People who have lost the right hand below the elbow, and who can't pay for a clinic's powered arm, need a powered hand and forearm for light daily tasks: holding a bottle, pressing a button, picking up a pen. The wearer keeps a sock on the stump and works the hand with the muscles left there. The other hand may choose the grip. Settings differ between wearers and are made from a laptop with the arm closed. Sweat from the stump must not reach the battery.

At school fairs the arm lies on a table at a height where visitors see it work. Its stand should cost next to nothing and travel light.

The maker is a school workshop that prints plastics. Its printers take pieces up to 200 mm long, and it has no machine tool beyond a drill press. Small orders can go out, but nothing that needs a mould.

| Target or limit | Value |
|---|---|
| Arms a year, each fitted to its wearer | 10 |
| Stump, with sock | 75 mm across, about 100 mm long |
| Upper arm | 240 to 330 mm round |
| Fingertip to the rigid end at the elbow | at most 460 mm |
| Wrist to longest fingertip | at most 190 mm |
| Breadth of palm, without thumb | at most 90 mm |
| Mass worn | at most 800 g |
| Grips | whole hand, pointing, pinch |
| Squeeze at mid-finger, hand half closed | 16 N |
| Load carried in the hand | 0.5 kg |
| Time to close | at most 1 s |
| Use on one charge | 2 h |
| Knock on thumb or straight finger | 20 N |
| Surroundings | up to 35 °C |
| Arm's axis above the table | at least 230 mm |
| Materials and bought parts | at most €300 an arm |

**Design reasoning**

## What the squeeze asks of the motors

Mid-finger lies about 42 mm from the knuckles, so 16 N needs 16 × 42 = 672 N mm there. Elastic cords that open the fingers take about 20 N mm each, which brings it to 752 N mm. A tendon with a 7.3 mm arm at a half-closed knuckle must then pull 103 N in all. If guides and cords pass 76% (an estimate), the motors pull 136 N. On 7 mm pulleys that is 0.95 N m.

Two standard hobby servos give 0.5 N m each at a third of their stall torque. Each pulls 0.5 / 0.007 = 71 N, and 214 N at stall.

## Where the motors go, and how many

| Choice | Alternative | Why it loses |
|---|---|---|
| Finger servos in the forearm | In the palm | A servo is 36.7 mm deep without its shaft, the palm 30 mm. Two laid flat leave 21 mm of the palm's 61 mm room, and the thumb's hub alone takes 27.5 mm |
| | Micro servos in the palm | 0.06 N m on a 7 mm pulley pulls 9 N, not 71 N |
| Two finger servos | One | The index finger can't point alone |
| | Four | Two more add 122 g to about 700 g, which passes 800 g, and cost more |
| Elastic opening | A second tendon per finger | Four more tendons to route and tension |
| Flex sensors under the muscles | Skin electrodes | They need bare skin, and the sock stays on |

One servo pulls the index finger and the other pulls the remaining three. They lie across the arm, with their shafts 21 mm apart along it.

## Three fingers on one servo

Tied to one slider, three fingers would all stop when the first met the object. So the middle and ring fingers share one tendon round a grooved bearing. The bearing sits on the 9.5 mm arm of a bar, and the little finger hangs on the 19 mm arm. Each finger gets a third of the pull.

Both sliders run 24.4 mm in dovetails (7 mm × 200°). Rail and cord guide stop them. Twelve-point spools take up the index and little tendons.

## Fingers that close from the knuckle

One tendon bends all three joints. The rounded lips that it crosses in the finger are centred 11.5 mm from the knuckle pin but 8 mm from the others, so the knuckle has the longest arm and leads. The finger then wraps round what it meets. The price is a soft fingertip pinch.

Tendons cross the palm in PTFE tubes. The line breaks at 445 N, against 214 N at stall, but a knot weakens it, so its knots must be tested. Shunts let the controller stop at rated torque.

## A thumb that spares its servo

A micro servo in the palm swings the thumb 70° about an axis along the hand. The squeeze pushes along that axis but 60 mm from it, and so tilts the thumb: 16 N × 60 mm = 0.96 N m. A 3 mm pin takes it in a ball bearing and a lug 25 mm apart, about 38 N at each. The servo's horn only turns the thumb.

## Room ahead of the stump

From the wrist come the drive frame, two 18650 cells and a bulkhead. The stump's end pad finishes at 132 mm. The cells lie crosswise and take 18.4 mm. Lengthwise they would add 47 mm and use up the whole 460 mm.

The forearm is 242 mm long, too long for the printer. It splits 86 mm behind the wrist into a 104 mm shell and a 159 mm socket, lapped by 21 mm and held by four latches. Silicone and a filled grommet seal the bulkhead against sweat.

The socket is cut away on top so that the elbow can bend. Two side straps carry an upper-arm band, set 72, 84 or 96 mm from their posts.

## Control, current and heat

An Arduino Nano reads two flex sensors, each bridging a window in the foam liner into which a tensed muscle bends it. How clearly they read it through the sock has to be tried on each wearer. A button steps through the grips. A 5.5 V, 5 A converter covers all three servos at stall (2 + 2 + 0.8 A). The main switch cuts every drive.

After a second of grip the current falls to 0.15 A a finger servo, and friction helps to hold: 2 × 0.15 × 5.5 = 1.7 W. Keeping the full squeeze takes 0.7 A × (0.6 × 0.76)² = 0.146 A if gears pass 60% and cords 76%. Both are estimates, so the hold is to be tested; if it slackens, the current must rise, and the servos' cooling with it. Thermistors limit a finger servo to 0.15 A from 50 °C and stop it at 60 °C. Slots let air past the servos.

## Making ten a year

Moulds are ruled out, and printing lets each socket follow its wearer.

| Pieces | Material | Process | What it asks of the shape |
|---|---|---|---|
| Finger segments, thumb, wrist plate | PLA | filament printing | pin holes drilled to size |
| Palm, its cover, thumb bracket | ABS, for the servo's heat | filament printing | axle bores reamed |
| Shell, socket, lid, port cover, bulkhead, cell clamps, latches, pulleys, cradles, bottle feet | PETG, bears 70 °C | filament printing | shell and socket printed upright |
| Frame, guide, sliders, bar, spools, sensor seat | PA12 | nylon powder printing, ordered | 0.3 mm sliding gap a side |
| Grip pads | rubber | cut from sheet | flat outlines |
| Liner and pads | foam | cut from sheet | rolled to the bore or left flat |
| Side straps, tail and tab | fabric | laser cutting, ordered, which seals the edge | flat outlines |
| Arm band | fabric | cut from webbing | one width throughout |
| Carrier board | FR4 | etched and soldered | keyed sockets |

Servos, cells, bearings, pins, screws, switch and connectors are bought.

## Stringing it, and getting back in

The fingers are pinned and padded first, then set on the palm's tongues, where one 70 mm axle carries all four knuckles. The hand is strung before its cover closes.

The drive is built on its frame and slides into the shell from behind. Its leads are folded, so they can be plugged in while it stands 80 mm out. The tendons are drawn out through the lid's opening, the loop is laid round the bearing and the spools are wound with a nut driver.

The socket is held 70 mm back while its two plugs are joined. That leaves 70 − 21 = 49 mm for fingers. For service the bearing and spools are unscrewed, and the frame comes out with no tendon cut. A covered port gives the laptop its USB plug.

## A stand from two drinks bottles

Two printed troughs fit the caps of full half-litre bottles. They can travel empty and be filled at the fair.

Each bottle stands in the ring of a printed foot 160 mm wide, and is taped to it. On their bare bases, with 30 mm to each side, the bottles would tip at about 10° sideways. The feet give 80 mm to each side, and the stand tips at about 25°. The two add about 64 g.

## Check against the brief

| Target | Verdict |
|---|---|
| 10 a year | met: no moulds |
| Stump | met: 75 mm inside the liner, 113 mm deep along the underside |
| Upper arm | met: band, tail and tab give about 365 mm, which leaves about 30 mm of overlap at 330 mm, nearly the whole hook tape |
| Length | met: 169 + 245 = 414 mm |
| Hand length, breadth | met: 169 mm, 78 mm |
| Mass | to be tested: about 700 g estimated |
| Three grips | met in motion; how firmly the soft pinch holds a pen is to be tested |
| Squeeze 16 N | to be tested: 17 N calculated with knuckles at 50°, but 11 N nearly open |
| 0.5 kg | to be tested: over all four fingers it takes 4.9 N × 44 mm = 216 N mm, against 480 N mm calculated at the weakest angle. The middle finger alone would give way at rated torque |
| Closing | met: 200° at 300°/s = 0.67 s |
| 2 h | met: 19 Wh give 9.6 W for 2 h. A hold takes the finger servos only 1.7 W; rated current takes them 2 × 0.7 A × 5.5 V = 7.7 W, but for just a second a grip. That leaves the rest for the converter's losses, the thumb, the Nano and the fan |
| Knock 20 N | straight finger to be tested, thumb missed. On the thumb it makes 1.2 N m; unless a stop takes it, only a 0.18 N m servo resists. A clutch that slips between 0.06 N m, the servo's rated torque, and 0.18 N m must join horn and thumb, so that the thumb swings to a stop and the other hand can turn it back; its room in the hub has to be worked out |
| 35 °C | missed: a long hold may warm the servos by 24 K to 59 °C, 1 K short of the cut-off, where a held bottle could fall. By estimate they keep the grip, but at 0.15 A the three fingers on one servo may hardly close against their elastics until it cools. A small fan must draw air through the slots and keep the rise under 50 − 35 = 15 K; its size and place have to be worked out, and it uses some charge |
| Axis height | met: 263 mm |
| Cost | not costed; two hobby servos for four fingers, no moulds and the bottle stand serve it, but bought parts, orders and plastics must be priced before release |

Other trade-offs: no joint has a brake or seal, so a held grip draws current and the hand must stay out of rain. One hazard stays open: even on its feet the stand tips at about 25° sideways, and at a fair the arm could fall on a child. Arm, feet and full bottles weigh about 18 N, so a push of 18 × 80 / 263 = 5.5 N at the arm still tips it, and it must stand half a metre from the visitors' edge of the table. A child can still reach over, so the feet must also be fastened to the table, and the arm, which only rests in its troughs, to them, perhaps with tape, whose hold has to be worked out.

The model that follows doesn't have these yet, and all three hold up its release:

- the thumb's clutch and the servos' fan, before anyone wears it
- the fastening of the stand's feet and the arm, before the first fair

design.py (build123d, millimetres) builds the pieces and their assembly, and ends with product, the parts list, where each made piece names the folder of its shop programs. Its other words: bodies: what moves as one, the first standing still; joins: how the copies of a body hold; joints: a tree, each at 0 in the pose drawn; stops: copies that meet at the end of a range; couples: gears, screws, belts and cables; cables: drawn only; order: each copy with the way it comes from, and how far; show: about six seconds of the product at work; carries: the load of its use; yearly: how many are made in a year; spec: the ratings, loads, sizes and flows of such a product; drives: what moves each axis; tools: tool points with their payload. Part 1 of 4:

FILE: design.py
""". ver 3: a printed, tendon-driven right hand and forearm, lying in its display stand."""

import functools
import math

from build123d import *

# Arm pieces have their origin at the wrist: x toward the elbow, y toward the back of the hand, z toward the thumb.
# Angles round the forearm start at the palm side (-y) and rise over the top.

AXIS_HEIGHT = 263
HAND_SHIFT = 4  # the hand sits toward the back of the wrist
PLAY, SLIDE, LEAD_IN = 0.2, 0.3, 0.4  # the gap a side between printed pieces that stay or slide, and the chamfer that leads them together
PILOT = {1.7: 1.3, 2.2: 1.8, 2.9: 2.3, 3.5: 2.8}  # holes for thread-forming screws
CLEAR = {2.2: 2.5, 2.9: 3.2, 3: 3.4}

# Fingers: the origin of a segment lies on the pin of its fork
FINGER_W, FINGER_FRONT, FINGER_BACK = 17, 9, 7
FINGER_PITCH, INDEX_Z = 18, 23.5
KNUCKLE_X, KNUCKLE_Y = -82, -4
KNUCKLE_R, KNUCKLE_GAP, HEEL = 3.5, 0.3, 3.75  # the heel stops the joint when straight
TONGUE_W, FORK_W = 7, 7.6
TONGUE_SLOPE, FORK_SLOPE = 52.5, 33  # the two faces of a joint's notch
PIN_D, PIN_L, PIN_SNUG, PIN_FREE = 3, 16, 3.05, 3.2
KNURL_L = 3.5  # a joint pin's knurl bites in one cheek of the fork, and a punch drives it out again
AXLE_L, AXLE_SEAT = 70, 2.97  # one axle carries the four knuckles; it is pressed into the palm's reamed tongues
CORD_HOLE, TENDON_WAY, LIP_R = 2, 1.8, 2.5  # the width of the cords' channels, the height of the tendon's, and the round lips that it runs over
KNUCKLE_LIP, JOINT_LIP = 11.5, 8  # from a pin to the centres of its two lips; the knuckle has the longer arm, and so closes first
ELASTIC_Y = KNUCKLE_R + CORD_HOLE / 2  # the elastic lies on the round back of each tongue
STOP_RIB = (5.4, 7)  # from the end joint's pin
SPARE_Y, SPARE_Z, SPARE_D = -6, 4.3, 1.5
ANCHOR_X, ANCHOR_D, ANCHOR_L, ANCHOR_HOLE = -11, 2, 16, 2.1
TIP_CURVE, TIP_R, TIP_ANGLE, TIP_TAPER = 13.5, 15, 58, 8
PAD_T, PAD_W, PAD_INSET, TIP_PAD_END = 1, 14, 0.8, 3
FLEX = (85, 85, 60)  # knuckle, middle joint, end joint
SEGMENT = {"Finger base": 29, "Long finger base": 32, "Finger middle": 26, "Long finger middle": 30, "Short finger middle": 23, "Fingertip": 24, "Short fingertip": 22}
FINGERS = {
    "index": ("Finger base-1", "Finger middle-1", "Fingertip-1"),
    "middle": ("Long finger base-1", "Long finger middle-1", "Fingertip-2"),
    "ring": ("Finger base-2", "Finger middle-2", "Fingertip-3"),
    "little": ("Finger base-3", "Short finger middle-1", "Short fingertip-1"),
}
FINGER_Z = {name: INDEX_Z - k * FINGER_PITCH for k, name in enumerate(FINGERS)}

# Palm
PALM_FACE, PALM_SPLIT, PALM_WALL = -15, 6, 2.2
PALM_ROWS = [(KNUCKLE_X, -39, 37, 10), (-62, -39, 39, 13.5), (-41, -39, 39, 15), (-20, -37, 37, 15), (0, -33, 33, 15)]  # x, low, high, back
PALM_ROOM, COVER_X = (-67, -6), -70
RECESS_X, RECESS_Z = (-35, -6), 8
PALM_PAD = [(-67, -36, 4), (-32, -36, 60), (-2.5, -30, 3), (-2.5, 5, 1), (-36, 5, 1), (-36, 28.5, 1), (-53, 28.5, 20), (-67, 25, 2)]
SHOULDER_X, SHOULDER_R = -56, 2  # the palm's upper edge is squarer from here to the thumb
COVER_SCREWS, COVER_SEAT = [(-41.5, 32.5), (-41.5, -32.5)], 8.5
WRIST_SCREWS = [(y, z) for y in (-9, 5.5) for z in (-26, 26)]  # M3 on 52 x 14.5
WRIST_DOWELS, DOWEL_DEPTH = [(1.5, -10), (1.5, 9)], 4.5
LEAD_SLOT = (-8, -8)  # passes the thumb servo's plug
LINER_D, LINER_BORE, LINER_Y = 3, 2, 9
LINER_RISE, LINER_BEND, LINER_SEAT, BED_X = 45, 20, 4.5, (-62.5, -47)  # a liner rises from its seat behind the knuckle, and bends over a bed
ELASTIC_KNOT = {"index": 5, "middle": -5, "ring": -5, "little": -5}  # each knot lies beside its liner

# Thumb: its origin lies on the axis that it swings about
THUMB_Y, THUMB_Z, THUMB_LEAN, THUMB_SWING = -5.5, 18, 10, 70
HUB_R, HUB_X = 9, (-34, -6.5)
THUMB_ROWS = [  # front and back of each section (x, z), its thickness, and how full its back is
    ((-37, -1), (-6.6, -1), 19, 4), ((-37, 3), (-6.6, 3), 19, 4), ((-37, 9), (-6.7, 9), 19, 3.8), ((-37, 16), (-7.2, 16), 19, 3.5),
    ((-37, 22.5), (-9.5, 24), 18.5, 3), ((-37, 29.5), (-15.5, 33), 17.5, 2.6), ((-37.5, 35), (-18.5, 46), 18, 2.3), ((-40, 38.5), (-26, 58.5), 19, 2.2),
    ((-46, 40), (-38, 65), 19, 2.2), ((-54, 41.5), (-51, 68), 18, 2.2), ((-62, 44), (-61.5, 70), 15, 2.2)]
THUMB_GRIP = [(HUB_X[0], 36), (HUB_X[0], 41.5, 4), (-52.5, 44.5, 6), (-59.3, 55.5, 10), (-59.3, 68)]
THUMB_TOP, THUMB_PAD_W, SHANK_PAD_Z, SHANK_PAD_T = 69, 11, (23.5, 35.5), 3
TANG, TANG_T = [(HUB_X[0], 0), (HUB_X[0], 17), (-30.5, 21), (-30.5, 34), (-22.5, 34), (-14.5, 15),
                (-14.5, 4.5), (HUB_X[1], 4.5), (HUB_X[1], 0)], 10
THUMB_SCREWS, THUMB_SEAT = [(-19.5, 13), (-26.5, 29.5)], -7
THUMB_SEAM_Z, THUMB_FLAT_Z = 37.5, 32  # the shank's flanks are flat up to here, flush with the hub
THUMB_STEP = [(-16.5, 42), (-16, 30.5, 1), (-7, 26), (-7, 42)]  # sets the shank off from the ball of the thumb
THUMB_PIN_D, THUMB_PIN_L, THUMB_PIN_OUT = 2.98, 32, 2  # 3 f8 slips through its bearing; pliers draw it by the end that stands out of the palm
SET_SCREW_X, SET_SCREW_ANGLE, SET_SCREW_R = -20.5, -29, THUMB_PIN_D / 2 + 6
LUG_X, LUG_R, LUG_BORE = (-29, -24.7), 4, 3.1  # the thumb pin's second bearing
LUG_ANGLES, HUB_GAP = (-20, -70), 0.4  # its flanks spread into the corner of the recess, and the thumb clears them all the way
BACK_WALL_X, BACK_WALL_Y, STOP_GAP = -30, 11.6, 0.05  # the recess's back wall and sill are the thumb's stops
BEARING_SEAT, BEARING_W = 6.98, 3  # reamed for a 683 bearing
MICRO_X, POST_T, BRACKET_Y, BRACKET_SCREW = -47, 5, 4, (-32, 2.5)

# Forearm
WRIST_T = 3
FOREARM_ROWS = [(WRIST_T, 25, 34.5, 2.5), (12, 28, 36.5, 2.4), (32, 35, 39.5, 2.2), (53, 40, 41.5, 2.05), (72, 42.5, 42.7, 2), (86, 43, 43, 2)]  # x, half thickness, half height, fullness
SEAM_X, ARM_R = FOREARM_ROWS[-1][:2]
RING_X, SEAM_W, SEAM_DEPTH = 82.5, 0.6, 0.4  # a fine groove runs round the shell ahead of the seam
SHELL_WALL, END_WALL, SOCKET_WALL, SPIGOT_END = 2, 3, 2.5, 107
BORE_R = ARM_R - SOCKET_WALL
SPIGOT_R = BORE_R - PLAY
BUTTON_X, BUTTON_ANGLE, BUTTON_SEAT, BUTTON_PANEL, BUTTON_D, BUTTON_TRAVEL = 52, 32, 39.6, 3, 17, 1.5
BUTTON_BOSS = 22  # inside the shell, it joins the button's sunken seat to the wall all round
LATCH_X, LATCH_W, LATCH_ARC, LATCH_T, LATCH_KEY = 97, 12, 33, 2.3, 10
LATCH_ANGLES = [BUTTON_ANGLE + 90 * k for k in range(4)]
LID_X, LID_Z, LID_T = (7.5, 80), 29, 1.6  # its opening passes the sheave, the spools and a nut driver 12 across
LID_R, LID_LAP, LID_ARC = 9, 2, (118, 242)  # it lies on a ledge, for which the wall is thicker between these angles
LID_LEAN, LID_EDGE_Y = 30, (18, 31)  # its long sides lean, so that they meet the skin nearly square; they pass LID_Z at these heights, front and back
LID_VENT_X, LID_VENTS = [(24, 44), (48, 68)], (2, 6, 10, 14)
LID_SCREWS, LID_LUG, LID_CUP = [(12.5, -10.4, 25.6), (74, 10, 38.5)], 5.6, 7  # x, z, seat; each head lies in a cup of the lid, which stands on a lug
SWITCH_AT, JACK_AT, PANEL_T = (65, 38.5, -14), (43.5, 40, -14), 2
JACK_WELL, JACK_BOSS = 15.4, 19  # takes a 10 mm socket spanner, 14.5 across
AIR_X, AIR_W = {"index": (64, 78), "grip": (89, 103)}, 2.5  # slots beside each servo
AIR_IN = (235, 243, 251)  # air comes in low on the back, and leaves higher up and through the lid
AIR_OUT = {"index": (117, 125), "grip": range(146, 187, 8)}
PORT_X, PORT_Y, PORT_LAP, PORT_ARC = (15.5, 29.5), (-21.7, -11.7), 1.7, (281, 326)  # lets a mini-USB plug reach the Nano
PORT_SCREW = (34, sum(PORT_Y) / 2, -33.2)
PORT_CHAMFER = 1.2  # round the cover's rebate and along the port's upper side, which pass the wall at a slant

# Socket, liner and straps; a curved strip is given by rows of an angle and the x of its two edges there
SOCKET_TRIM, RIM_R = [(193, 50), (193, 14, 20), (206, -4, 25), (245, -15, 14), (245, -50)], 1
VENT_X, VENT_ANGLE, VENT_D = [94 + 23 * k for k in range(5)], 80, 4  # the first opens over the grip servo, and the second ends on the bulkhead
SLOT_X, SLOT_ANGLES, SLOT_L = (177, 220), (215, 325), 27
BULKHEAD_X = (126.6, 128.6)
FOAM_T, FOAM_X, FOAM_ARC = 3, (132, 192), (246, 596)  # the wires lie in the liner's gap
FOAM_R = (BORE_R - FOAM_T, BORE_R)
CUFF = [(-188, 196, 198), (-180, 196, 204), (-173, 196, 211), (-163, 196, 234), (-155, 196, 242), (-142, 196, 246), (-33, 196, 246), (-31, 196, 203.5),
        (0, 196, 203), (8, 196, 198)]  # pads the cuff right up to its rim
WIRE_ANGLE, GROMMET_AT = 241, 33.5
GROMMET_HOLE, GROMMET_BORE, GROMMET_D, GROMMET_T = 5, 3, 8, 1.5
STRAP_W, STRAP_T = 25, 1.5
STRAP_R = (ARM_R, ARM_R + STRAP_T)  # the side straps lie outside the socket
STUD_X, STUD_ANGLES, STUD_HOLE, STUD_SEAT = 197, (-23, 203), 4.2, 41.5  # each side strap swivels on a screw post, which a coin undoes
# Worn, the post takes the hole that sets the band above the elbow, straight or bent. On the stand a fourth hole draws the band up to the cuff.
BAND_REACH, STRAP_END = (72, 84, 96), 133  # from the band's edge to each of those holes; the spare length lies along the socket
STUD_HEAD, STUD_HEAD_T = 9, 1
BAND_X, BAND_Z, BAND_R, BAND_SIDE = 250, (-10, 33), (8, 19), 30  # the band follows the side straps through this angle
BAND_Y = STRAP_R[1] + STRAP_T
STRAP_HOLES = [STUD_X, *[BAND_X - STRAP_W / 2 - reach for reach in BAND_REACH]]
NEAR_STRAP = [(-32.5, STRAP_END + 3, 238), (-30, STRAP_END, 244), (-16, STRAP_END, 259), (-13.5, STRAP_END + 3, 261), (-12.5, 235, 262), (-6, 238, 262), (10, 239, 262)]
FAR_STRAP = [(151, 232, 262), (168, 225, 262), (178, 218, 262), (180, 215, 237), (192.5, 195, 237), (193.5, STRAP_END + 3, 237), (196, STRAP_END, 237),
             (210, STRAP_END, 213), (212.5, STRAP_END + 3, 208)]
TAIL = [(238, 0, 2), (243, -12, 10), (243, -36, 60), (248, -84, 60), (245, -113, 2), (270.5, -113, 2), (267, -87, 60), (257, -31, 60), (263, 0, 2)]
HOOK_TAB = [(247, -103, 1), (235, -145, 2), (271, -148, 2), (271, -103, 1)]
HOOK_TAPE = [(245, -114, 1), (237.5, -143.5, 1), (269.5, -146, 1), (269.5, -114, 1)]
SENSOR_W, SENSOR_T = 6.4, 0.3
SENSOR_WAY = {"near": ((217, -3.5), (156, 58)), "far": ((174, 213), (174, 100))}  # x and angle of each sensor's root and tip
SENSOR_RAMP = (FOAM_X[1], 206)  # the near sensor climbs from the liner onto its seat
SEAT, SEAT_T = [(-30, 204, 243), (-21, 204, 238), (-5, 204, 234), (13, 204, 209)], 1.5
SEAT_R = (BORE_R - SEAT_T, BORE_R)
TIE_HOLES = [(232.5, -8), (233.5, -15)]  # the near sensor's leads are tied to the seat
WINDOWS = [((163, 185), (25, 54)), ((166, 182), (125, 160))]  # a tensed muscle bends each sensor into its window in the liner
PLUG_NOTCH = ((168, 180), (213, 240))  # for the far sensor's plug

# Hobby servos: case length and width, length over the ears, ear holes, case above and below the ears, axis from the end, collar, spline, horn
SERVO = dict(long=40.4, wide=20, ears=54.5, pitch=49.5, rows=(-5, 5), hole=4.4, up=10, down=26.7, axis=10.1,
             collar=13, rise=1.6, cover=10, spline=5.9, teeth=25, stub=3.8, screw=3, arms=4, reach=10, thick=2)
MICRO = dict(long=22.8, wide=12.2, ears=32.3, pitch=27.8, rows=(0,), hole=2, up=6.8, down=15.9, axis=6.1,
             collar=11.6, rise=4, cover=5.6, spline=4.8, teeth=21, stub=3, screw=2, arms=1, reach=14, thick=1.5)
EAR_T, HORN_WALL, WINDOW_PLAY, LEAD_NOTCH = 2.5, 1.2, 0.5, 5

# Drive
SERVO_Y, SERVO_X = 0.5, {"index": 72, "grip": 93}
SERVO_SIDE = {"index": 1, "grip": -1}
PULLEY_R, PULLEY_TURN, GROOVE_Y = 7, 200, 19.5
PULLEY_SEAT, KNOT_HOLE = GROOVE_Y - SERVO_Y + 0.8, 1.5
STROKE = PULLEY_R * math.radians(PULLEY_TURN)
TENDON_D, DRIVE_D, ELASTIC_D, WIRE_D, POWER_D, PROBE_D = 0.8, 1, 1.5, 1.2, 1.6, 0.8
SLIDER_Z = {name: side * SERVO["axis"] + PULLEY_R for name, side in SERVO_SIDE.items()}  # each cord runs straight onto its pulley
TENDON_Y, BAR_Z, BAR_ARM, BAR_SWING = HAND_SHIFT + LINER_Y, SLIDER_Z["grip"], 9.5, 30  # the sheave pulls two fingers on one arm, the little finger hangs on two
SHEAVE_D, SHEAVE_W, SHEAVE_R, SHEAVE_Z, SHEAVE_LIFT = 12, 4, 5.3, BAR_Z + BAR_ARM, 0.5  # V623 grooved ball bearing
KEEPER_R, KEEPER_T, KEEPER_FROM, KEEPER_Y = (SHEAVE_D + TENDON_D) / 2, 1.3, 4.3, 15.4  # a wall behind the sheave, half a tendon clear of its rim, keeps a slack loop in its groove
TENDON_Z = {"index": SLIDER_Z["index"], "middle": SHEAVE_Z + SHEAVE_R, "ring": SHEAVE_Z - SHEAVE_R, "little": BAR_Z - 2 * BAR_ARM}
FRAME_X, FRAME_Y, FRAME_Z, RAIL_Y = (9.5, 105.6), -5, 28.5, 4
FRAME_TAB, FRAME_SCREW, RIB_Y = 3, (1.5, 33), -12
FOOT = {"index": 10, "grip": 18}  # the dovetails at their widest
SLIDER_X, POST_END = (11.2, 36.8), 31.6
SLIDER_W, POST_X = {"index": 7, "grip": 10.2}, {"index": 24, "grip": 26.1}  # the carriage's post stops the bar both ways
HEAD_W, EYE_W, EYE_X, EYE_PIN_L = 8, 3, 27.2, 8  # each post's head is forked, and the pulley's cord is tied round a steel pin across it
PIVOT_X, PIVOT_L, BAR_W, BAR_Y, CLEVIS_Y = 16, 20, 12.4, (RAIL_Y + 2 * SLIDE, 11.6), 16.2
SPOOL_R, SPOOL_Y, SPOOL_H, STAR, SPOOL_KEY = 3.5, 9.4, 7.6, 6.6, 8  # a tendon's spool stands in a socket of twelve points: 1.8 mm of tendon a step
FLANGE_R, FLANGE_Y = 4.7, (14.2, 15)  # its flange lies in a cup, which keeps slack turns on the drum
SPOOL_AT = {"index": (SLIDER_X[0] + BAR_W / 2, TENDON_Z["index"] + SPOOL_R), "little": (PIVOT_X, TENDON_Z["little"] + SPOOL_R)}
GUIDE_X, GUIDE_SCREWS, GUIDE_T = (POST_END + 24.5, 61.6), (-20, 9), 8  # the upper screw stands midway between the two dovetails
FENCE_X, FENCE_Z, FENCE_TOP, FENCE_T, SHELF_Y = (38.5, 79.5), (-22, -8.7), 25, 1.2, 21  # keeps the lid's wires out of the drive; the little finger's spool passes 2.3 under its shelf
BOARD_X, BOARD_L, BOARD_W, BOARD_T, BOARD_R, BOARD_Y = 12, 48, 52, 1.6, 2, -9
BOARD_HOLES = [(u, v) for u in (23.5, 44.5) for v in (-22.5, 22.5)]
SOCKETS = {"J1": (27.6, 2.6, 6), "J2": (38.5, -14, 3), "J3": (27, -14, 3), "J4": (27, -7, 3), "J5": (34, -21.5, 4), "J6": (37.5, -7, 2)}  # place and poles
POWER_PITCH, POWER_PLUG_H, XH_PITCH, XH_H, XH_PLUG_H = 3, 17.6, 2.5, 7, 9.5
PROBE_AT, PROBE_PITCH, PROBE_H, PROBE_PLUG_H = (24.4, 16.4), 1.25, 4.2, 5.7  # J7, for the servos' thermistors
NANO_AT, NANO_ROWS, NANO_PITCH = (2.9, 19), 15.24, 2.54  # its first pin
CELL_D, CELL_L, CELL_X, CELL_Z = 18.4, 65, 115.4, 9.5
BEAD_R, BEAD_L, MOTOR_AT = 1.2, 5, -21  # a thermistor lies under each finger servo's motor, this far from its output
BEAD_X, BEAD_Y = CELL_X - math.sqrt((CELL_D / 2 + BEAD_R) ** 2 - CELL_Z ** 2), -4  # the thermistor lies in the groove between the cells
CLAMP_Y, CLAMP_W, CLAMP_T, CLAMP_SCREW_Z = (-16, 9), 7, 2.2, 23
WING_Y, WING_T = ((-25, FRAME_Y - 0.8), (SERVO_Y + 0.8, 14)), 1  # with the frame's end, the clamps' wings wall the cells off from the grip servo, with air on both sides
STRIP_W, STRIP_T, GUARD_Z = 8, 0.3, 28
PACK_AT, PACK_W, PACK_T = (108, 22, 23.4), 10.2, 5.2  # where the halves of the XT30 connector meet
LINK_X, LINK_W, LINK_T, LINK_GRIP = (105, 116), 10.5, 5.5, 3  # the sensors' connector at the split, in line with the grommet

# Main switch
ROCKER_SWITCH_L = 21  # rim length, in front of the panel
ROCKER_SWITCH_W = 15  # rim width
ROCKER_SWITCH_RIM = 2  # rim thickness
ROCKER_SWITCH_CUT_L = 19.2  # cut-out length
ROCKER_SWITCH_CUT_W = 13  # cut-out width
ROCKER_SWITCH_PANEL_MIN = 0.8  # thinnest panel
ROCKER_SWITCH_PANEL_MAX = 2.5  # thickest panel
ROCKER_SWITCH_DEPTH = 12.5  # body depth behind the panel's front, without the tabs
ROCKER_SWITCH_TILT = 10  # tilt of the rocker to either side
ROCKER_SWITCH_TAB_W = 4.8  # width of the push-on tabs
ROCKER_SWITCH_TAB_L = 7.5  # length of the tabs
ROCKER_SWITCH_TABS = [[0, 0], [7, 0]]  # tabs' places, x and y

# Charging socket
DC_PANEL_SOCKET_PIN = 1.3  # centre pin
DC_PANEL_SOCKET_MOUTH = 3.9  # opening for the plug
DC_PANEL_SOCKET_FLANGE = 10.2  # flange diameter
DC_PANEL_SOCKET_FLANGE_H = 1.5  # flange height
DC_PANEL_SOCKET_NECK = 8  # major diameter of the neck's thread
DC_PANEL_SOCKET_FLATS = 7.3  # across the neck's two flats
DC_PANEL_SOCKET_LEN = 12  # neck length behind the panel's front
DC_PANEL_SOCKET_DEEP = 9  # depth that the plug enters
DC_PANEL_SOCKET_PANEL = PANEL_T  # panel thickness as drawn
DC_PANEL_SOCKET_NUT = 10  # nut, across flats
DC_PANEL_SOCKET_NUT_H = 2  # nut height
DC_PANEL_SOCKET_TAGS = [[0, 0], [0, -2.6], [0, 2.6]]  # solder tags, as [x, y]: centre pin, sleeve, switch
DC_PANEL_SOCKET_TAG = [1.6, 0.3, 5]  # tag: width, thickness, length

# Stand
BOTTLE_X, BOTTLE_R, CAP_R, BOTTLE_H = (2, 186), 30.5, 15, 212  # the cap of a PCO 1881 neck
BASE_L, BASE_W, BASE_T, RING_T, RING_H = 70, 160, 3, 2, 20  # each bottle's foot is wide across the arm, so that the stand doesn't tip at 10 degrees
CRADLE_T, COLLAR_T, SADDLES = 2, 1.2, [(5, 10), (57, 62)]
REAR_CRADLE_R, REAR_SADDLES = 46, [(132, 137), (226, 231)]  # it clears the side straps
TAPE_X, TAPE_T = {"front": (-63, -22), "rear": (132, 151)}, 0.4
FRONT_CRADLE = [(-63, -50), (-61, -40.5), (-43.5, -40), (-39.5, 3, 2), (63, -9, 2), (63, -50)]  # its front corners are cut back to clear the closing fingers
REAR_CRADLE = [(132, -50), (132, 0, 2), (192, -1, 40), (246, -15, 4), (246, -50)]

FORWARD, BACKWARD, PALMWARD, OUTWARD, DOWN, UP = (-1, 0, 0), (1, 0, 0), (0, -1, 0), (0, 1, 0), (0, 0, -1), (0, 0, 1)
ADD, CUT, KEEP = Mode.ADD, Mode.SUBTRACT, Mode.INTERSECT
LOW, HIGH = (Align.CENTER, Align.CENTER, Align.MIN), (Align.CENTER, Align.CENTER, Align.MAX)


# ---------------------------------------------------------------- features that many pieces share

def sin(angle):
    return math.sin(math.radians(angle))


def cos(angle):
    return math.cos(math.radians(angle))


def tan(angle):
    return math.tan(math.radians(angle))


def span(middle, width):
    return middle - width / 2, middle + width / 2


def block(xs, ys, zs, mode=ADD):
    with Locations(tuple((a + b) / 2 for a, b in (xs, ys, zs))):
        Box(*(abs(b - a) for a, b in (xs, ys, zs)), mode=mode)


def rod(start, end, d, mode=ADD):
    way = Vector(end) - Vector(start)
    with Locations(Plane(start, z_dir=way)):
        Cylinder(d / 2, way.length, align=LOW, mode=mode)


def hole(start, end, d):
    rod(start, end, d, CUT)


def lead_in(mouth, way, d):
    """A chamfer at the mouth of a hole that opens that way."""
    with Locations(facing(mouth, way)):
        Cone(d / 2 - LEAD_IN, d / 2 + LEAD_IN, 2 * LEAD_IN, align=HIGH, mode=CUT)


def outline(corners, plane=Plane.XY):
    """A polygon; a third number rounds that corner."""
    with BuildSketch(plane) as sketch:
        Polygon(*[c[:2] for c in corners], align=None)
        for u, v, radius in (c for c in corners if len(c) == 3):
            fillet(sketch.vertices().sort_by_distance((u, v, 0))[0], radius)
    return sketch.sketch


def rectangle(us, vs, radius):
    return [(us[0], vs[0], radius), (us[1], vs[0], radius), (us[1], vs[1], radius), (us[0], vs[1], radius)]


def prism(axis, corners, reach, mode=ADD):
    """An outline in the two other coordinates, extruded along the axis."""
    plane = {"x": Plane.YZ.offset(reach[0]), "y": Plane.XZ.offset(-reach[0]), "z": Plane.XY.offset(reach[0])}[axis]
    extrude(outline(corners, plane), reach[1] - reach[0], dir=[axis == name for name in "xyz"], mode=mode)


def turned(corners, mode=ADD):
    """An outline of (r, z), revolved about z."""
    revolve(outline(corners, Plane.XZ), Axis.Z, mode=mode)


def meridian(angle):
    """The plane (x, r) at an angle round the forearm."""
    return Plane((0, 0, 0), x_dir=(1, 0, 0), z_dir=(0, -sin(angle), -cos(angle)))


def ring(corners, arc=(0, 360), mode=ADD):
    """An outline of (x, r), revolved about the forearm's axis between two angles."""
    revolve(outline(corners, meridian(arc[0])), Axis((0, 0, 0), (-1, 0, 0)), arc[1] - arc[0], mode=mode)


def tube(xs, radii, arc=(0, 360), mode=ADD):
    ring([c[:2] for c in rectangle(xs, radii, 0)], arc, mode)


def curved_strip(rows, radii):
    """A strip between two radii round the forearm; its edges run evenly from row to row."""
    steps = [rows[0]]
    for first, last in zip(rows, rows[1:]):
        count = math.ceil((last[0] - first[0]) / 20)
        steps += [[a + (b - a) * k / count for a, b in zip(first, last)] for k in range(1, count + 1)]
    with BuildPart() as strip:
        loft([outline([c[:2] for c in rectangle(xs, (radii[0] - 1, radii[1] + 2), 0)], meridian(angle)) for angle, *xs in steps], ruled=True)
        tube((SEAM_X, BAND_X + STRAP_W), radii, (rows[0][0] - 5, rows[-1][0] + 5), KEEP)
    return strip.part


def seam_groove(solid, plane):
    """Cuts a fine groove round a solid, where a plane meets it."""
    cut = split(solid, plane, Keep.BOTTOM, Mode.PRIVATE).faces().sort_by(Axis(plane.origin, plane.z_dir))[-1]
    skin = [plane.to_local_coords(cut.outer_wire() @ (k / 48)) for k in range(48)]
    middle = plane.to_local_coords(cut.center())
    with BuildSketch(plane) as groove:
        Circle(2 * ARM_R)
        with BuildLine():
            Spline(*[(at + (middle - at).normalized() * SEAM_DEPTH) for at in skin], periodic=True)
        make_face(mode=CUT)
    extrude(groove.sketch, SEAM_W / 2, both=True, mode=CUT)


def polar(x, angle, r):
    return x, -r * cos(angle), r * sin(angle)


def radial(x, angle, r):
    """A place on the forearm whose z points outward."""
    return Plane(polar(x, angle, r), x_dir=(1, 0, 0), z_dir=polar(0, angle, 1)).location


def facing(point, way):
    """A place whose z points that way."""
    return Plane(point, x_dir=(0, 1, 0) if way[0] else (1, 0, 0), z_dir=way).location


def oval(plane, a, b, fullness, other=None):
    """A section between an ellipse (2) and a rectangle; `other` is the fullness of its -x half."""
    points = []
    for angle in range(270, 630, 15):
        n = other if other and cos(angle) < 0 else fullness
        r = (abs(cos(angle)) ** n + abs(sin(angle)) ** n) ** (-1 / n)
        points.append((a * r * cos(angle), b * r * sin(angle)))
    with BuildSketch(plane) as sketch:
        with BuildLine():
            add(Edge.make_spline(points, periodic=True, parameters=list(range(len(points) + 1))))
        make_face()
    return sketch.sketch


def turns(corners):
    """The angle by which a path turns left at each corner between its ends."""
    ways = [math.degrees(math.atan2(b[1] - a[1], b[0] - a[0])) for a, b in zip(corners, corners[1:])]
    return ways, [(b - a + 180) % 360 - 180 for a, b in zip(ways, ways[1:])]


def bent(corners, thickness):
    """The side view of a strip that lies to the left of a path."""
    ways, bends = turns(corners)
    far = []
    for corner, way, bend in zip(corners, [ways[0], *ways], [0, *bends, 0]):
        out = thickness / cos(bend / 2)
        point = (corner[0] - out * sin(way + bend / 2), corner[1] + out * cos(way + bend / 2))
        far.append((*point, corner[2] - math.copysign(thickness, bend)) if len(corner) == 3 else point)
    return [*corners, *far[::-1]]


def flat_piece(corners, thickness, holes=()):
    with BuildPart() as piece:
        extrude(outline(corners), thickness, dir=(0, 0, 1))
        for u, v, d in holes:
            hole((u, v, 0), (u, v, thickness), d)
    return piece.part


# ---------------------------------------------------------------- fingers

def knuckle_room(x, y, zs):
    """Clears the way for the round knuckle and square heel of the next segment."""
    r = KNUCKLE_R + KNUCKLE_GAP
    block(span(x, 2 * r), (y, y + FINGER_BACK + 1.3), zs, CUT)
    hole((x, y, zs[0]), (x, y, zs[1]), 2 * r)


def knuckle(x, y, way, zs):
    """The round end of a fork (way 1) or tongue (way -1), with its heel."""
    rod((x, y, zs[0]), (x, y, zs[1]), 2 * KNUCKLE_R)
    root = x - way * (KNUCKLE_R + 1)
    prism("z", [(root, y), (x + way * KNUCKLE_R, y), (x + way * HEEL, y + FINGER_BACK), (root, y + FINGER_BACK)], zs)


def lip(x, reach, slope):
    """The centre of a tendon's lip, on the notch face that leaves the pin at x with that slope."""
    return x + reach * sin(slope), -reach * cos(slope)


def tendon_way(first, last):
    """The channel over a round lip at the fork, and over another at its far end."""
    first, last = Vector(first), Vector(last)
    way = (last - first).normalized()
    with BuildSketch() as channel:
        SlotCenterPoint((first - 2 * way + last) / 2, last, 2 * (LIP_R + TENDON_WAY))
        SlotCenterPoint((first + last) / 2, last, 2 * LIP_R, mode=CUT)
        Polygon(first - 8 * way, (first.X + 8, FINGER_BACK), (last.X - 8, FINGER_BACK), last + 8 * way, align=None, mode=KEEP)
    extrude(channel.sketch, CORD_HOLE / 2, both=True, mode=CUT)


def elastic_way(x, y, z):
    """Opens a tongue's heel down to its eye, which the elastic wraps as the joint bends."""
    with BuildSketch(Plane.XY.offset(z)) as slot:
        with Locations((x, y)):
            Rectangle(KNUCKLE_R + 2, KNUCKLE_R + CORD_HOLE, align=(Align.MAX, Align.MIN))
            Circle(KNUCKLE_R, mode=CUT)
    extrude(slot.sketch, CORD_HOLE / 2, both=True, mode=CUT)


def finish_segment(length, pin_hole=PIN_D):
    """Gives a segment its section, its fork and the fork's pin hole."""
    half = FINGER_W / 2
    side = [(-FINGER_FRONT, half, 1.5), (FINGER_BACK - 2.2, half, 2.5), (FINGER_BACK, half - 2.2)]
    prism("x", [*side, *[(y, -z, *r) for y, z, *r in side[::-1]]], (-length - 5, 5), KEEP)
    knuckle_room(0, 0, span(0, FORK_W))
    hole((0, 0, -half), (0, 0, half), pin_hole)
    for way in (-1, 1):
        lead_in((0, 0, way * half), (0, 0, way), pin_hole)
    mouth = [(KNUCKLE_R - 2 * LEAD_IN, FORK_W / 2 - LEAD_IN), (KNUCKLE_R + LEAD_IN, FORK_W / 2 + 2 * LEAD_IN)]  # leads the tongue in
    prism("y", [*mouth, *[(x, -z) for x, z in mouth[::-1]]], (-KNUCKLE_R, FINGER_BACK), CUT)


def pad_span(length):
    return -length + FINGER_FRONT * tan(TONGUE_SLOPE) + PAD_INSET / 2, -FINGER_FRONT * tan(FORK_SLOPE) - PAD_INSET


def finger_segment(length, fork_lip=JOINT_LIP, pin_hole=PIN_D):
    width = span(0, FINGER_W)
    with BuildPart() as segment:
        prism("z", [(0, FINGER_BACK), (0, 0), (-FINGER_FRONT * tan(FORK_SLOPE), -FINGER_FRONT),
                    (FINGER_FRONT * tan(TONGUE_SLOPE) - length, -FINGER_FRONT), (-length, 0), (-length, FINGER_BACK)], width)
        knuckle(0, 0, 1, width)
        knuckle(-length, 0, -1, width)
        finish_segment(length, pin_hole)
        for way in (-1, 1):
            knuckle_room(-length, 0, (way * TONGUE_W / 2, way * FINGER_W))
            hole((0, SPARE_Y, way * SPARE_Z), (-length, SPARE_Y, way * SPARE_Z), SPARE_D)
        tendon_way(lip(0, fork_lip, -FORK_SLOPE), lip(-length, JOINT_LIP, TONGUE_SLOPE))
        if fork_lip > JOINT_LIP:  # a straight finger's tendon bears on the channel's other side at the knuckle
            fillet(segment.edges().filter_by(Axis.Z).sort_by_distance((*lip(0, fork_lip - LIP_R - TENDON_WAY, -FORK_SLOPE), 0))[0], LIP_R)
        block((0, -length), span(ELASTIC_Y, CORD_HOLE), span(0, CORD_HOLE), CUT)
        elastic_way(-length, 0, 0)
        hole((-length, 0, width[0]), (-length, 0, width[1]), PIN_FREE)
    return segment.part


def tip_face(length):
    """The gripping face of a fingertip, from its notch to its nose."""
    corner = TIP_CURVE - length - TIP_R * tan(TIP_ANGLE / 2)
    return [(pad_span(length)[1], -FINGER_FRONT), (corner, -FINGER_FRONT, TIP_R), (-length, (corner + length) * tan(TIP_ANGLE) - FINGER_FRONT)]


def fingertip(length):
    half = FINGER_W / 2
    with BuildPart() as tip:
        prism("z", [(0, FINGER_BACK), (0, 0), (-FINGER_FRONT * tan(FORK_SLOPE), -FINGER_FRONT), *tip_face(length)[1:],
                    (-length, FINGER_BACK - 3.5, 4), (3.5 - length, FINGER_BACK)], (-half, half))
        knuckle(0, 0, 1, (-half, half))
        plan = [(5, half), (TIP_TAPER - 1 - length, half, 14), (-length - 0.5, half - 4.5, 4)]
        prism("y", [*plan, *[(x, -z, *r) for x, z, *r in plan[::-1]]], (-FINGER_W, FINGER_W), KEEP)
        finish_segment(length)
        root, face = -FORK_SLOPE - 2, TONGUE_SLOPE - FLEX[2] - 0.5
        rib = [lip(0, reach, slope) for reach, slope in ((KNUCKLE_R + 0.5, root), (STOP_RIB[1], root), (STOP_RIB[1], face), (STOP_RIB[0], face))]
        for way in (-1, 1):  # two ribs stop the end joint when closed
            prism("z", rib, (way * CORD_HOLE / 2, way * TONGUE_W / 2))
        prism("y", rectangle(span(ANCHOR_X, 8), span(0, 5), 1.5), (SPARE_Y + 1, FINGER_BACK), CUT)  # room for the knots
        tendon_way(lip(0, JOINT_LIP, -FORK_SLOPE), (ANCHOR_X + 2, SPARE_Y + 1.2))
        block((0, ANCHOR_X), span(ELASTIC_Y, CORD_HOLE), span(0, CORD_HOLE), CUT)
        for way in (-1, 1):
            hole((0, SPARE_Y, way * SPARE_Z), (ANCHOR_X + 3, SPARE_Y, way * SPARE_Z), SPARE_D)
        hole((ANCHOR_X, 0, -half), (ANCHOR_X, 0, half), ANCHOR_HOLE)
    return tip.part


def finger_pad(length):
    return flat_piece(rectangle(pad_span(length), span(0, PAD_W), 1), PAD_T)


def fingertip_pad(length):
    with BuildPart() as pad:
        prism("z", bent(tip_face(length), PAD_T), span(0, PAD_W))
        for way in (-1, 1):
            prism("y", [(TIP_TAPER - length, way * PAD_W / 2), (-length - PAD_T, way * TIP_PAD_END), (-length - PAD_T, way * PAD_W)], (-FINGER_W, FINGER_W), CUT)
    return pad.part


def make_finger_base():
    return finger_segment(SEGMENT["Finger base"], KNUCKLE_LIP, PIN_FREE)


def make_long_finger_base():
    return finger_segment(SEGMENT["Long finger base"], KNUCKLE_LIP, PIN_FREE)


def make_finger_middle():
    return finger_segment(SEGMENT["Finger middle"])


def make_long_finger_middle():
    return finger_segment(SEGMENT["Long finger middle"])


def make_short_finger_middle():
    return finger_segment(SEGMENT["Short finger middle"])


def make_fingertip():
    return fingertip(SEGMENT["Fingertip"])


def make_short_fingertip():
    return fingertip(SEGMENT["Short fingertip"])


def make_finger_base_pad():
    return finger_pad(SEGMENT["Finger base"])


def make_long_finger_base_pad():
    return finger_pad(SEGMENT["Long finger base"])


def make_finger_middle_pad():
    return finger_pad(SEGMENT["Finger middle"])


def make_long_finger_middle_pad():
    return finger_pad(SEGMENT["Long finger middle"])


def make_short_finger_middle_pad():
    return finger_pad(SEGMENT["Short finger middle"])


def make_fingertip_pad():
    return fingertip_pad(SEGMENT["Fingertip"])


def make_short_fingertip_pad():
    return fingertip_pad(SEGMENT["Short fingertip"])


# ---------------------------------------------------------------- palm

@functools.cache
def palm_body(wall=0):
    """The palm's skin, or the room that a wall leaves inside it."""
    with BuildPart() as body:
        sections = []
        for x, low, high, back in PALM_ROWS:
            face, low, high, back = PALM_FACE + wall, low + wall, high - wall, back - wall
            sections.append(outline([(face, low, 3 - wall), (back - 1.5, low, 8 - wall), (back + 0.5, (low + high) / 2, 200),
                                     (back - 1.5, high, 8 - wall), (face, high, 5 - wall)], Plane.YZ.offset(x)))
        loft(sections)
    return body.part


def palm_room():
    with BuildPart() as room:
        add(palm_body(PALM_WALL))
        block(PALM_ROOM, (-30, 30), (-50, 50), KEEP)
    return room.part


def tendon_mouth():
    """Where the middle of a tendon's channel meets the palm's notch face."""
    x, y = lip(KNUCKLE_X, KNUCKLE_LIP - LIP_R - CORD_HOLE / 2, TONGUE_SLOPE)
    return Vector(x, KNUCKLE_Y + y)


def liner_path(finger):
    """The corners of a tendon's way from its knuckle, behind the thumb's servo, to the wrist."""
    x, y, _ = tendon_mouth() + LINER_SEAT * Vector(cos(LINER_RISE), sin(LINER_RISE))
    top, last, z, end = x + (LINER_Y - y) / tan(LINER_RISE), PALM_ROOM[1] / 2, FINGER_Z[finger], TENDON_Z[finger]
    return [(x, y, z), (top, LINER_Y, z + (end - z) * (top - x) / (last - x)), (last, LINER_Y, end), (0, LINER_Y, end)]


@functools.cache
def liner_line(finger):
    with BuildLine(mode=Mode.PRIVATE) as line:
        first, top, last, end = map(Vector, liner_path(finger))
        middle = (top + last) / 2
        FilletPolyline(first, top, middle, radius=LINER_BEND)
        FilletPolyline(middle, last, end, radius=LINER_BEND)
    return line.wire()


def along(line, d, bore=0):
    """A round section at the start of a line."""
    with BuildSketch(Plane(line @ 0, z_dir=line % 0)) as section:
        Circle(d / 2)
        if bore:
            Circle(bore / 2, mode=CUT)
    return section.sketch


def liner(finger):
    line = liner_line(finger)
    with BuildPart() as tubing:
        sweep(along(line, LINER_D, LINER_BORE), line)
    return tubing.part


def liner_way(finger):
    """A liner's holes, and its groove in the bed."""
    line = liner_line(finger)
    sweep(along(line, LINER_D + PLAY), line, mode=CUT)


def liner_bed(floor, zs):
    """Stands under the liners' bend and takes the tendons' pull there."""
    top = liner_path("index")[1][0]
    with BuildPart() as bed:
        prism("z", [(top - (LINER_Y - PALM_FACE) / tan(LINER_RISE), PALM_FACE), (top, LINER_Y - LEAD_IN, LINER_BEND), (0, LINER_Y - LEAD_IN), (0, PALM_FACE)], zs)
        block(BED_X, (floor, LINER_Y), zs, KEEP)
    return bed.part


def wrist_holes(xs, shift):
    """The holes that the wrist plate and the shell's end wall share; the loop of the middle and ring tendon passes a slot."""
    for places, d in ((WRIST_SCREWS, CLEAR[3]), ([(LINER_Y, TENDON_Z[finger]) for finger in SPOOL_AT], CORD_HOLE + 0.5)):
        for y, z in places:
            hole((xs[0], y + shift, z), (xs[1], y + shift, z), d)
    prism("x", rectangle(span(LINER_Y + shift, CORD_HOLE + 0.5), span(SHEAVE_Z, 2 * SHEAVE_R + CORD_HOLE + 0.5), 1.2), xs, CUT)
    lead_slot(xs, shift)


def lead_slot(xs, shift=0):
    prism("x", rectangle(span(LEAD_SLOT[0] + shift, 6), span(LEAD_SLOT[1], 11), 1.5), xs, CUT)


def palm_mouth(z):
    """A tendon's way from the notch face to its liner, with a round lip on both sides."""
    mouth, rise, face = tendon_mouth(), Vector(cos(LINER_RISE), sin(LINER_RISE)), Vector(sin(TONGUE_SLOPE), -cos(TONGUE_SLOPE))
    half, out = CORD_HOLE / 2, Vector(-cos(TONGUE_SLOPE), -sin(TONGUE_SLOPE))
    corners = [(mouth - 3.6 * face + out,), (mouth - 3.6 * face,), (mouth - half * face, LIP_R), (mouth - half * face + (LINER_SEAT + 1) * rise,),
               (mouth + half * face + (LINER_SEAT + 1) * rise,), (mouth + half * face, 1), (mouth + 3 * face,), (mouth + 3 * face + out,)]
    prism("z", [(at.X, at.Y, *radius) for at, *radius in corners], span(z, CORD_HOLE), CUT)


def flank(angle, way, reach, half):
    """A point (y, z) on the left (1) or right (-1) flank of what points away from the thumb's axis at that angle."""
    return reach * cos(angle) - way * half * sin(angle), reach * sin(angle) + way * half * cos(angle)


def thumb_seat():
    """The recess's back wall and sill, which meet the thumb's flat flanks at the two ends of its swing, and the lug between them."""
    xs, floor, half, raised = (BACK_WALL_X, RECESS_X[1] + 1), RECESS_Z - 2, HUB_R + STOP_GAP, 90 + THUMB_LEAN
    (back, top), (sill, edge) = ([Vector(THUMB_Y, THUMB_Z) + Vector(flank(angle, way, reach, half)) for reach in (0, 2 * HUB_R + 2)]
                                        for angle, way in ((raised, -1), (raised + THUMB_SWING, 1)))
    with BuildPart() as seat:
        prism("x", [(edge.X, floor), (BACK_WALL_Y, floor), (BACK_WALL_Y, THUMB_Z + 4.5), (PALM_SPLIT, THUMB_Z + 12), (PALM_SPLIT, top.Y),
                    *[(at.X, at.Y) for at in (top, back, sill, edge)]], xs)
        prism("x", [(edge.X, floor), (sill.X, floor), (sill.X, sill.Y), (edge.X, edge.Y)], (RECESS_X[0] - 1, BACK_WALL_X))
        prism("y", [(RECESS_X[0] - 1, floor), (xs[1], floor), (xs[1], 33.3), (xs[0], 37.2), (RECESS_X[0] - 1, 37.2)], (PALM_FACE, BACK_WALL_Y), KEEP)
        hole((RECESS_X[0] - 1, THUMB_Y, THUMB_Z), (RECESS_X[1], THUMB_Y, THUMB_Z), 2 * (HUB_R + HUB_GAP))
        block(span(SET_SCREW_X, 4), (PALM_FACE, sill.X), (RECESS_Z, THUMB_Z), CUT)  # the set screw's key passes the sill
        upper, lower = ([(THUMB_Y + y, THUMB_Z + z) for y, z in (flank(angle, way, reach, LUG_R) for reach in (0, HUB_R + 1.5))] for angle, way in zip(LUG_ANGLES, (1, -1)))
        prism("x", [*upper, (upper[1][0], lower[1][1]), *lower[::-1]], LUG_X)
        rod((LUG_X[0], THUMB_Y, THUMB_Z), (LUG_X[1], THUMB_Y, THUMB_Z), 2 * LUG_R)
        hole((LUG_X[0], THUMB_Y, THUMB_Z), (LUG_X[1], THUMB_Y, THUMB_Z), LUG_BORE)
        lead_in((LUG_X[1], THUMB_Y, THUMB_Z), BACKWARD, LUG_BORE)
    return seat.part

def make_palm():
    mouth = KNUCKLE_X + KNUCKLE_R + KNUCKLE_GAP
    with BuildPart() as inner:  # the walls round the thumb's recess, and the screw posts
        block((RECESS_X[0] - 2, RECESS_X[1] + 1), (-30, BRACKET_Y), (RECESS_Z - 2, 50))
        for x, z in COVER_SCREWS:
            prism("y", rectangle(span(x, 6.4), span(z + math.copysign(3, z), 12.4), 3), (-30, BRACKET_Y if z > 0 else PALM_SPLIT))
        prism("y", rectangle(span(BRACKET_SCREW[0], 5.6), span(BRACKET_SCREW[1] + 1.5, 8.6), 2.5), (-30, BRACKET_Y))
        add(palm_body(PALM_WALL / 2), mode=KEEP)
    with BuildPart() as palm:
        add(palm_body())
        high = PALM_ROWS[2][2] - 0.3
        prism("x", [(PALM_FACE + 0.1, high - 6), (PALM_FACE + 0.1, high, SHOULDER_R), (PALM_FACE + 6, high)], (SHOULDER_X, RECESS_X[0]))
        add(palm_room(), mode=CUT)
        add(inner.part)
        block((COVER_X, PALM_ROOM[1]), (PALM_SPLIT, 30), (-50, 50), CUT)
        block(RECESS_X, (-30, 30), (RECESS_Z, 50), CUT)
        block((RECESS_X[0] - 3, RECESS_X[0]), (THUMB_Y - MICRO["wide"] / 2 - PLAY, 30), (RECESS_Z, THUMB_Z + MICRO["axis"] + PLAY), CUT)  # way in for the servo's collar
        add(thumb_seat())
        add(liner_bed(PALM_FACE + 1, span(FINGER_Z["little"] + 2, 6)))
        drop = KNUCKLE_Y - PALM_FACE + 1
        prism("z", [(KNUCKLE_X, KNUCKLE_Y), (KNUCKLE_X + drop * tan(TONGUE_SLOPE), KNUCKLE_Y - drop), (KNUCKLE_X - 1, KNUCKLE_Y - drop)], (-50, 50), CUT)
        knuckle_room(KNUCKLE_X, KNUCKLE_Y, (-50, INDEX_Z + FINGER_W / 2 + KNUCKLE_GAP))
        for finger, z in FINGER_Z.items():
            knuckle(KNUCKLE_X, KNUCKLE_Y, -1, span(z, TONGUE_W))
            prism("z", [(KNUCKLE_X, KNUCKLE_Y), (mouth + 1, KNUCKLE_Y), (mouth + 1, KNUCKLE_Y - (mouth + 1 - KNUCKLE_X) / tan(TONGUE_SLOPE))], span(z, TONGUE_W))
            hole((KNUCKLE_X, KNUCKLE_Y, z - FORK_W / 2), (KNUCKLE_X, KNUCKLE_Y, z + FORK_W / 2), AXLE_SEAT)
            lead_in((KNUCKLE_X, KNUCKLE_Y, z - TONGUE_W / 2), DOWN, AXLE_SEAT)
            elastic_way(KNUCKLE_X, KNUCKLE_Y, z)
            block((KNUCKLE_X, mouth + 1), span(KNUCKLE_Y + ELASTIC_Y, CORD_HOLE), span(z, CORD_HOLE), CUT)
            hole((mouth, KNUCKLE_Y + ELASTIC_Y, z), (PALM_ROOM[0] + 1, KNUCKLE_Y + ELASTIC_Y, z + ELASTIC_KNOT[finger]), CORD_HOLE + 0.2)
            palm_mouth(z)
            liner_way(finger)
            for way in (-1, 1):
                hole((KNUCKLE_X, KNUCKLE_Y + SPARE_Y, z + way * SPARE_Z), (PALM_ROOM[0], KNUCKLE_Y + SPARE_Y, z + way * SPARE_Z), SPARE_D)
        hole((KNUCKLE_X, KNUCKLE_Y, INDEX_Z), (KNUCKLE_X, KNUCKLE_Y, 50), PIN_FREE + 0.4)  # a punch drives the axle out from here
        for x, z in COVER_SCREWS:
            hole((x, PALM_SPLIT, z), (x, -7, z), PILOT[2.9])
        hole((BRACKET_SCREW[0], BRACKET_Y, BRACKET_SCREW[1]), (BRACKET_SCREW[0], -3, BRACKET_SCREW[1]), PILOT[2.2])
        for y, z in WRIST_SCREWS:
            hole((0, y, z), (-5, y, z), 4)  # M3 heat-set insert
        for y, z in WRIST_DOWELS:
            hole((0, y, z), (-DOWEL_DEPTH, y, z), PIN_FREE)
            lead_in((0, y, z), BACKWARD, PIN_FREE)
        hole((0, THUMB_Y, THUMB_Z), (-BEARING_W, THUMB_Y, THUMB_Z), BEARING_SEAT)
        lead_in((0, THUMB_Y, THUMB_Z), BACKWARD, BEARING_SEAT)
        hole((0, THUMB_Y, THUMB_Z), (RECESS_X[1], THUMB_Y, THUMB_Z), 5)
        lead_slot((PALM_ROOM[1], 0))
    return palm.part


def make_palm_cover():
    with BuildPart() as posts:
        for x, z in COVER_SCREWS:
            prism("y", rectangle(span(x, 8.4), span(z + math.copysign(3, z), 14.4), 4), (0, 30))
        add(palm_body(PALM_WALL / 2), mode=KEEP)
    with BuildPart() as cover:
        add(palm_body())
        add(palm_room(), mode=CUT)
        add(posts.part)
        block((COVER_X + PLAY, PALM_ROOM[1] - PLAY), (PALM_SPLIT, 30), (-50, 50), KEEP)
        for x, z in COVER_SCREWS:
            hole((x, 0, z), (x, 30, z), CLEAR[2.9])
            hole((x, COVER_SEAT, z), (x, 30, z), 6)
    return cover.part


def make_palm_pad():
    return flat_piece(PALM_PAD, PAD_T)


def make_thumb_bracket():  # carries the micro servo, and the bed of three liners
    top = COVER_SCREWS[0]
    ears = [THUMB_Z + x for x, _ in ear_holes(MICRO)]
    low, window, front = ears[0] - 3.2, THUMB_Z + MICRO["axis"] - MICRO["long"] / 2, MICRO_X - POST_T
    lintel, edge = THUMB_Y + (MICRO["wide"] + WINDOW_PLAY) / 2, BACK_WALL_X - PLAY
    with BuildPart() as bracket:
        prism("y", [(front, low), (MICRO_X, low), (MICRO_X + 4, BRACKET_SCREW[1] - 3), (BRACKET_SCREW[0] + 4, BRACKET_SCREW[1] - 3, 2),
                    (BRACKET_SCREW[0] + 4, RECESS_Z - 2 - PLAY), (edge, RECESS_Z - 2 - PLAY), (edge, 37.2), (RECESS_X[0] + PLAY, 38),
                    (RECESS_X[0] + PLAY, 36), (MICRO_X, 36), (front, ears[1] + 3.2)], (BRACKET_Y, PALM_SPLIT))
        block((front, MICRO_X), (PALM_FACE + PALM_WALL, BRACKET_Y), (low, ears[1] + 3.2))  # its legs stand on the palm's floor
        block((front, MICRO_X), (PALM_FACE, lintel), span(window, MICRO["long"] + WINDOW_PLAY), CUT)
        add(liner_bed(lintel, (FINGER_Z["ring"] - 1.5, FINGER_Z["index"] + 2.5)))
        for finger in ("index", "middle", "ring"):
            liner_way(finger)
        for z in ears:
            hole((MICRO_X, THUMB_Y, z), (front, THUMB_Y, z), PILOT[1.7])
        for (x, z), d in ((top, CLEAR[2.9]), (BRACKET_SCREW, CLEAR[2.2])):
            hole((x, BRACKET_Y, z), (x, PALM_SPLIT, z), d)
    return bracket.part


def make_wrist_plate():
    _, a, b, fullness = FOREARM_ROWS[0]
    with BuildPart() as plate:
        loft([oval(Plane.YZ.offset(x), a - less, b - less, fullness) for x, less in ((0, 1.5), (WRIST_T, 0.5))])
        wrist_holes((0, WRIST_T), HAND_SHIFT)
        for y, z in WRIST_DOWELS:
            hole((0, y + HAND_SHIFT, z), (WRIST_T, y + HAND_SHIFT, z), PIN_SNUG)
        hole((0, THUMB_Y + HAND_SHIFT, THUMB_Z), (1, THUMB_Y + HAND_SHIFT, THUMB_Z), 5.4)  # clears the bearing's inner ring
        hole((0, THUMB_Y + HAND_SHIFT, THUMB_Z), (WRIST_T, THUMB_Y + HAND_SHIFT, THUMB_Z), CLEAR[3] + 2 * PLAY)  # and the thumb pin's end
    return plate.part


# ---------------------------------------------------------------- thumb

def lug_slot():
    """The room that the lug sweeps."""
    first, last, xs = LUG_ANGLES[0] - THUMB_LEAN, LUG_ANGLES[1] - THUMB_LEAN - THUMB_SWING, (LUG_X[0] - SLIDE, LUG_X[1] + SLIDE)
    flanks = [flank(angle, way, reach, LUG_R + HUB_GAP) for angle, way, reach in ((first, 1, 0), (first, 1, 3 * HUB_R), (last, -1, 3 * HUB_R), (last, -1, 0))]
    prism("x", flanks, xs, CUT)
    hole((xs[0], 0, 0), (xs[1], 0, 0), 2 * (LUG_R + HUB_GAP))


def make_thumb():
    with BuildPart() as thumb:
        sections = []
        for front, back, thickness, fullness in THUMB_ROWS:
            front, back = Vector(front[0], 0, front[1]), Vector(back[0], 0, back[1])
            across = back - front
            plane = Plane((front + back) / 2, x_dir=across, z_dir=across.cross(Vector(0, 1, 0)))
            sections.append(oval(plane, across.length / 2, thickness / 2, fullness, 4))
        loft(sections)
        seam_groove(thumb.part, Plane.XY.offset(THUMB_SEAM_Z))
        for way in (-1, 1):
            block((-50, 0), (way * HUB_R, way * 15), (-5, THUMB_FLAT_Z), CUT)
        prism("y", THUMB_STEP, (-15, 15), CUT)
        lug_slot()
        extrude(offset(outline(TANG, Plane.XZ), PLAY, mode=Mode.PRIVATE), TANG_T / 2 + PLAY, both=True, mode=CUT)
        prism("y", [(HUB_X[0], 0), *THUMB_GRIP[1:], (THUMB_GRIP[-1][0] + 1, THUMB_TOP), (0, THUMB_TOP), (0, 0)], (-15, 15), KEEP)
        for x, z in THUMB_SCREWS:
            hole((x, -15, z), (x, 0, z), CLEAR[2.2])
            hole((x, -15, z), (x, THUMB_SEAT, z), 4.5)
    return thumb.part


def make_thumb_base():
    horn_top = MICRO_X + horn_height(MICRO)
    with BuildPart() as base:
        rod((HUB_X[0], 0, 0), (HUB_X[1], 0, 0), 2 * HUB_R)
        chamfer(base.edges().filter_by(GeomType.CIRCLE), 0.5)
        split(bisect_by=Plane.XY, keep=Keep.BOTTOM)
        prism("y", TANG, span(0, TANG_T))
        chamfer(base.faces().sort_by(Axis.Z)[-1].edges(), 2 * LEAD_IN)
        extrude(horn_arms(MICRO, Plane((horn_top, 0, 0), x_dir=(0, 0, 1), z_dir=(-1, 0, 0)), PLAY), 5, mode=CUT)  # the horn only turns it
        for x, wide in ((horn_top, MICRO["spline"] + 2 * (HORN_WALL + SLIDE)), (LUG_X[0], 4.6)):  # the horn and its screw slide in from below
            hole((HUB_X[0], 0, 0), (x, 0, 0), wide)
            block((HUB_X[0], x), span(0, wide), (-HUB_R, 0), CUT)
        lug_slot()
        hole((HUB_X[1], 0, 0), (LUG_X[1], 0, 0), PIN_SNUG)
        lead_in((HUB_X[1], 0, 0), BACKWARD, PIN_SNUG)
        for r, d in ((0, 3.1), (SET_SCREW_R - 4.5, 4)):  # M3 heat-set insert
            hole(polar(SET_SCREW_X, SET_SCREW_ANGLE, r), polar(SET_SCREW_X, SET_SCREW_ANGLE, HUB_R + 1), d)
        for x, z in THUMB_SCREWS:
            hole((x, -TANG_T / 2, z), (x, TANG_T / 2, z), PILOT[2.2])
    return base.part


def make_thumb_tip_pad():
    with BuildPart() as pad:
        prism("z", bent(THUMB_GRIP, PAD_T), span(0, THUMB_PAD_W))
    return pad.part


def make_thumb_shank_pad():
    return flat_piece(rectangle(span(0, THUMB_PAD_W), SHANK_PAD_Z, 2), SHANK_PAD_T)


# ---------------------------------------------------------------- forearm

@functools.cache
def forearm_body(wall=0):
    """The forearm's skin, or the room that a wall leaves inside it."""
    with BuildPart() as body:
        loft([oval(Plane.YZ.offset(x), a - wall, b - wall, fullness) for x, a, b, fullness in FOREARM_ROWS])
    return body.part


def lid_wedge(more):
    """What the lid takes out of the skin."""
    front, back, r = LID_X[0] - more, LID_X[1] + more, LID_R + more
    sections = []
    for y in (10, 50):
        near, far = (LID_Z + more + (y - edge) * tan(LID_LEAN) for edge in LID_EDGE_Y)
        sections.append(outline([(front, -near, r), (back, -far, r), (back, far, r), (front, near, r)], Plane.XZ.offset(-y)))
    loft(sections, ruled=True)


def port_outline(more):
    """The port cover's outline, which takes in its screw."""
    return rectangle((PORT_X[0] - PORT_LAP - more, PORT_SCREW[0] + 4 + more), (PORT_Y[0] - PORT_LAP - more, PORT_Y[1] + PORT_LAP + more), 3 + more)


def air_slots(servo):
    """Let air through the wall beside a finger servo."""
    front, back = AIR_X[servo]
    with BuildSketch(*[radial((front + back) / 2, angle, ARM_R + 1) for angle in (*AIR_IN, *AIR_OUT[servo])]) as slots:
        SlotOverall(back - front, AIR_W)
    extrude(slots.sketch, -8, mode=CUT)
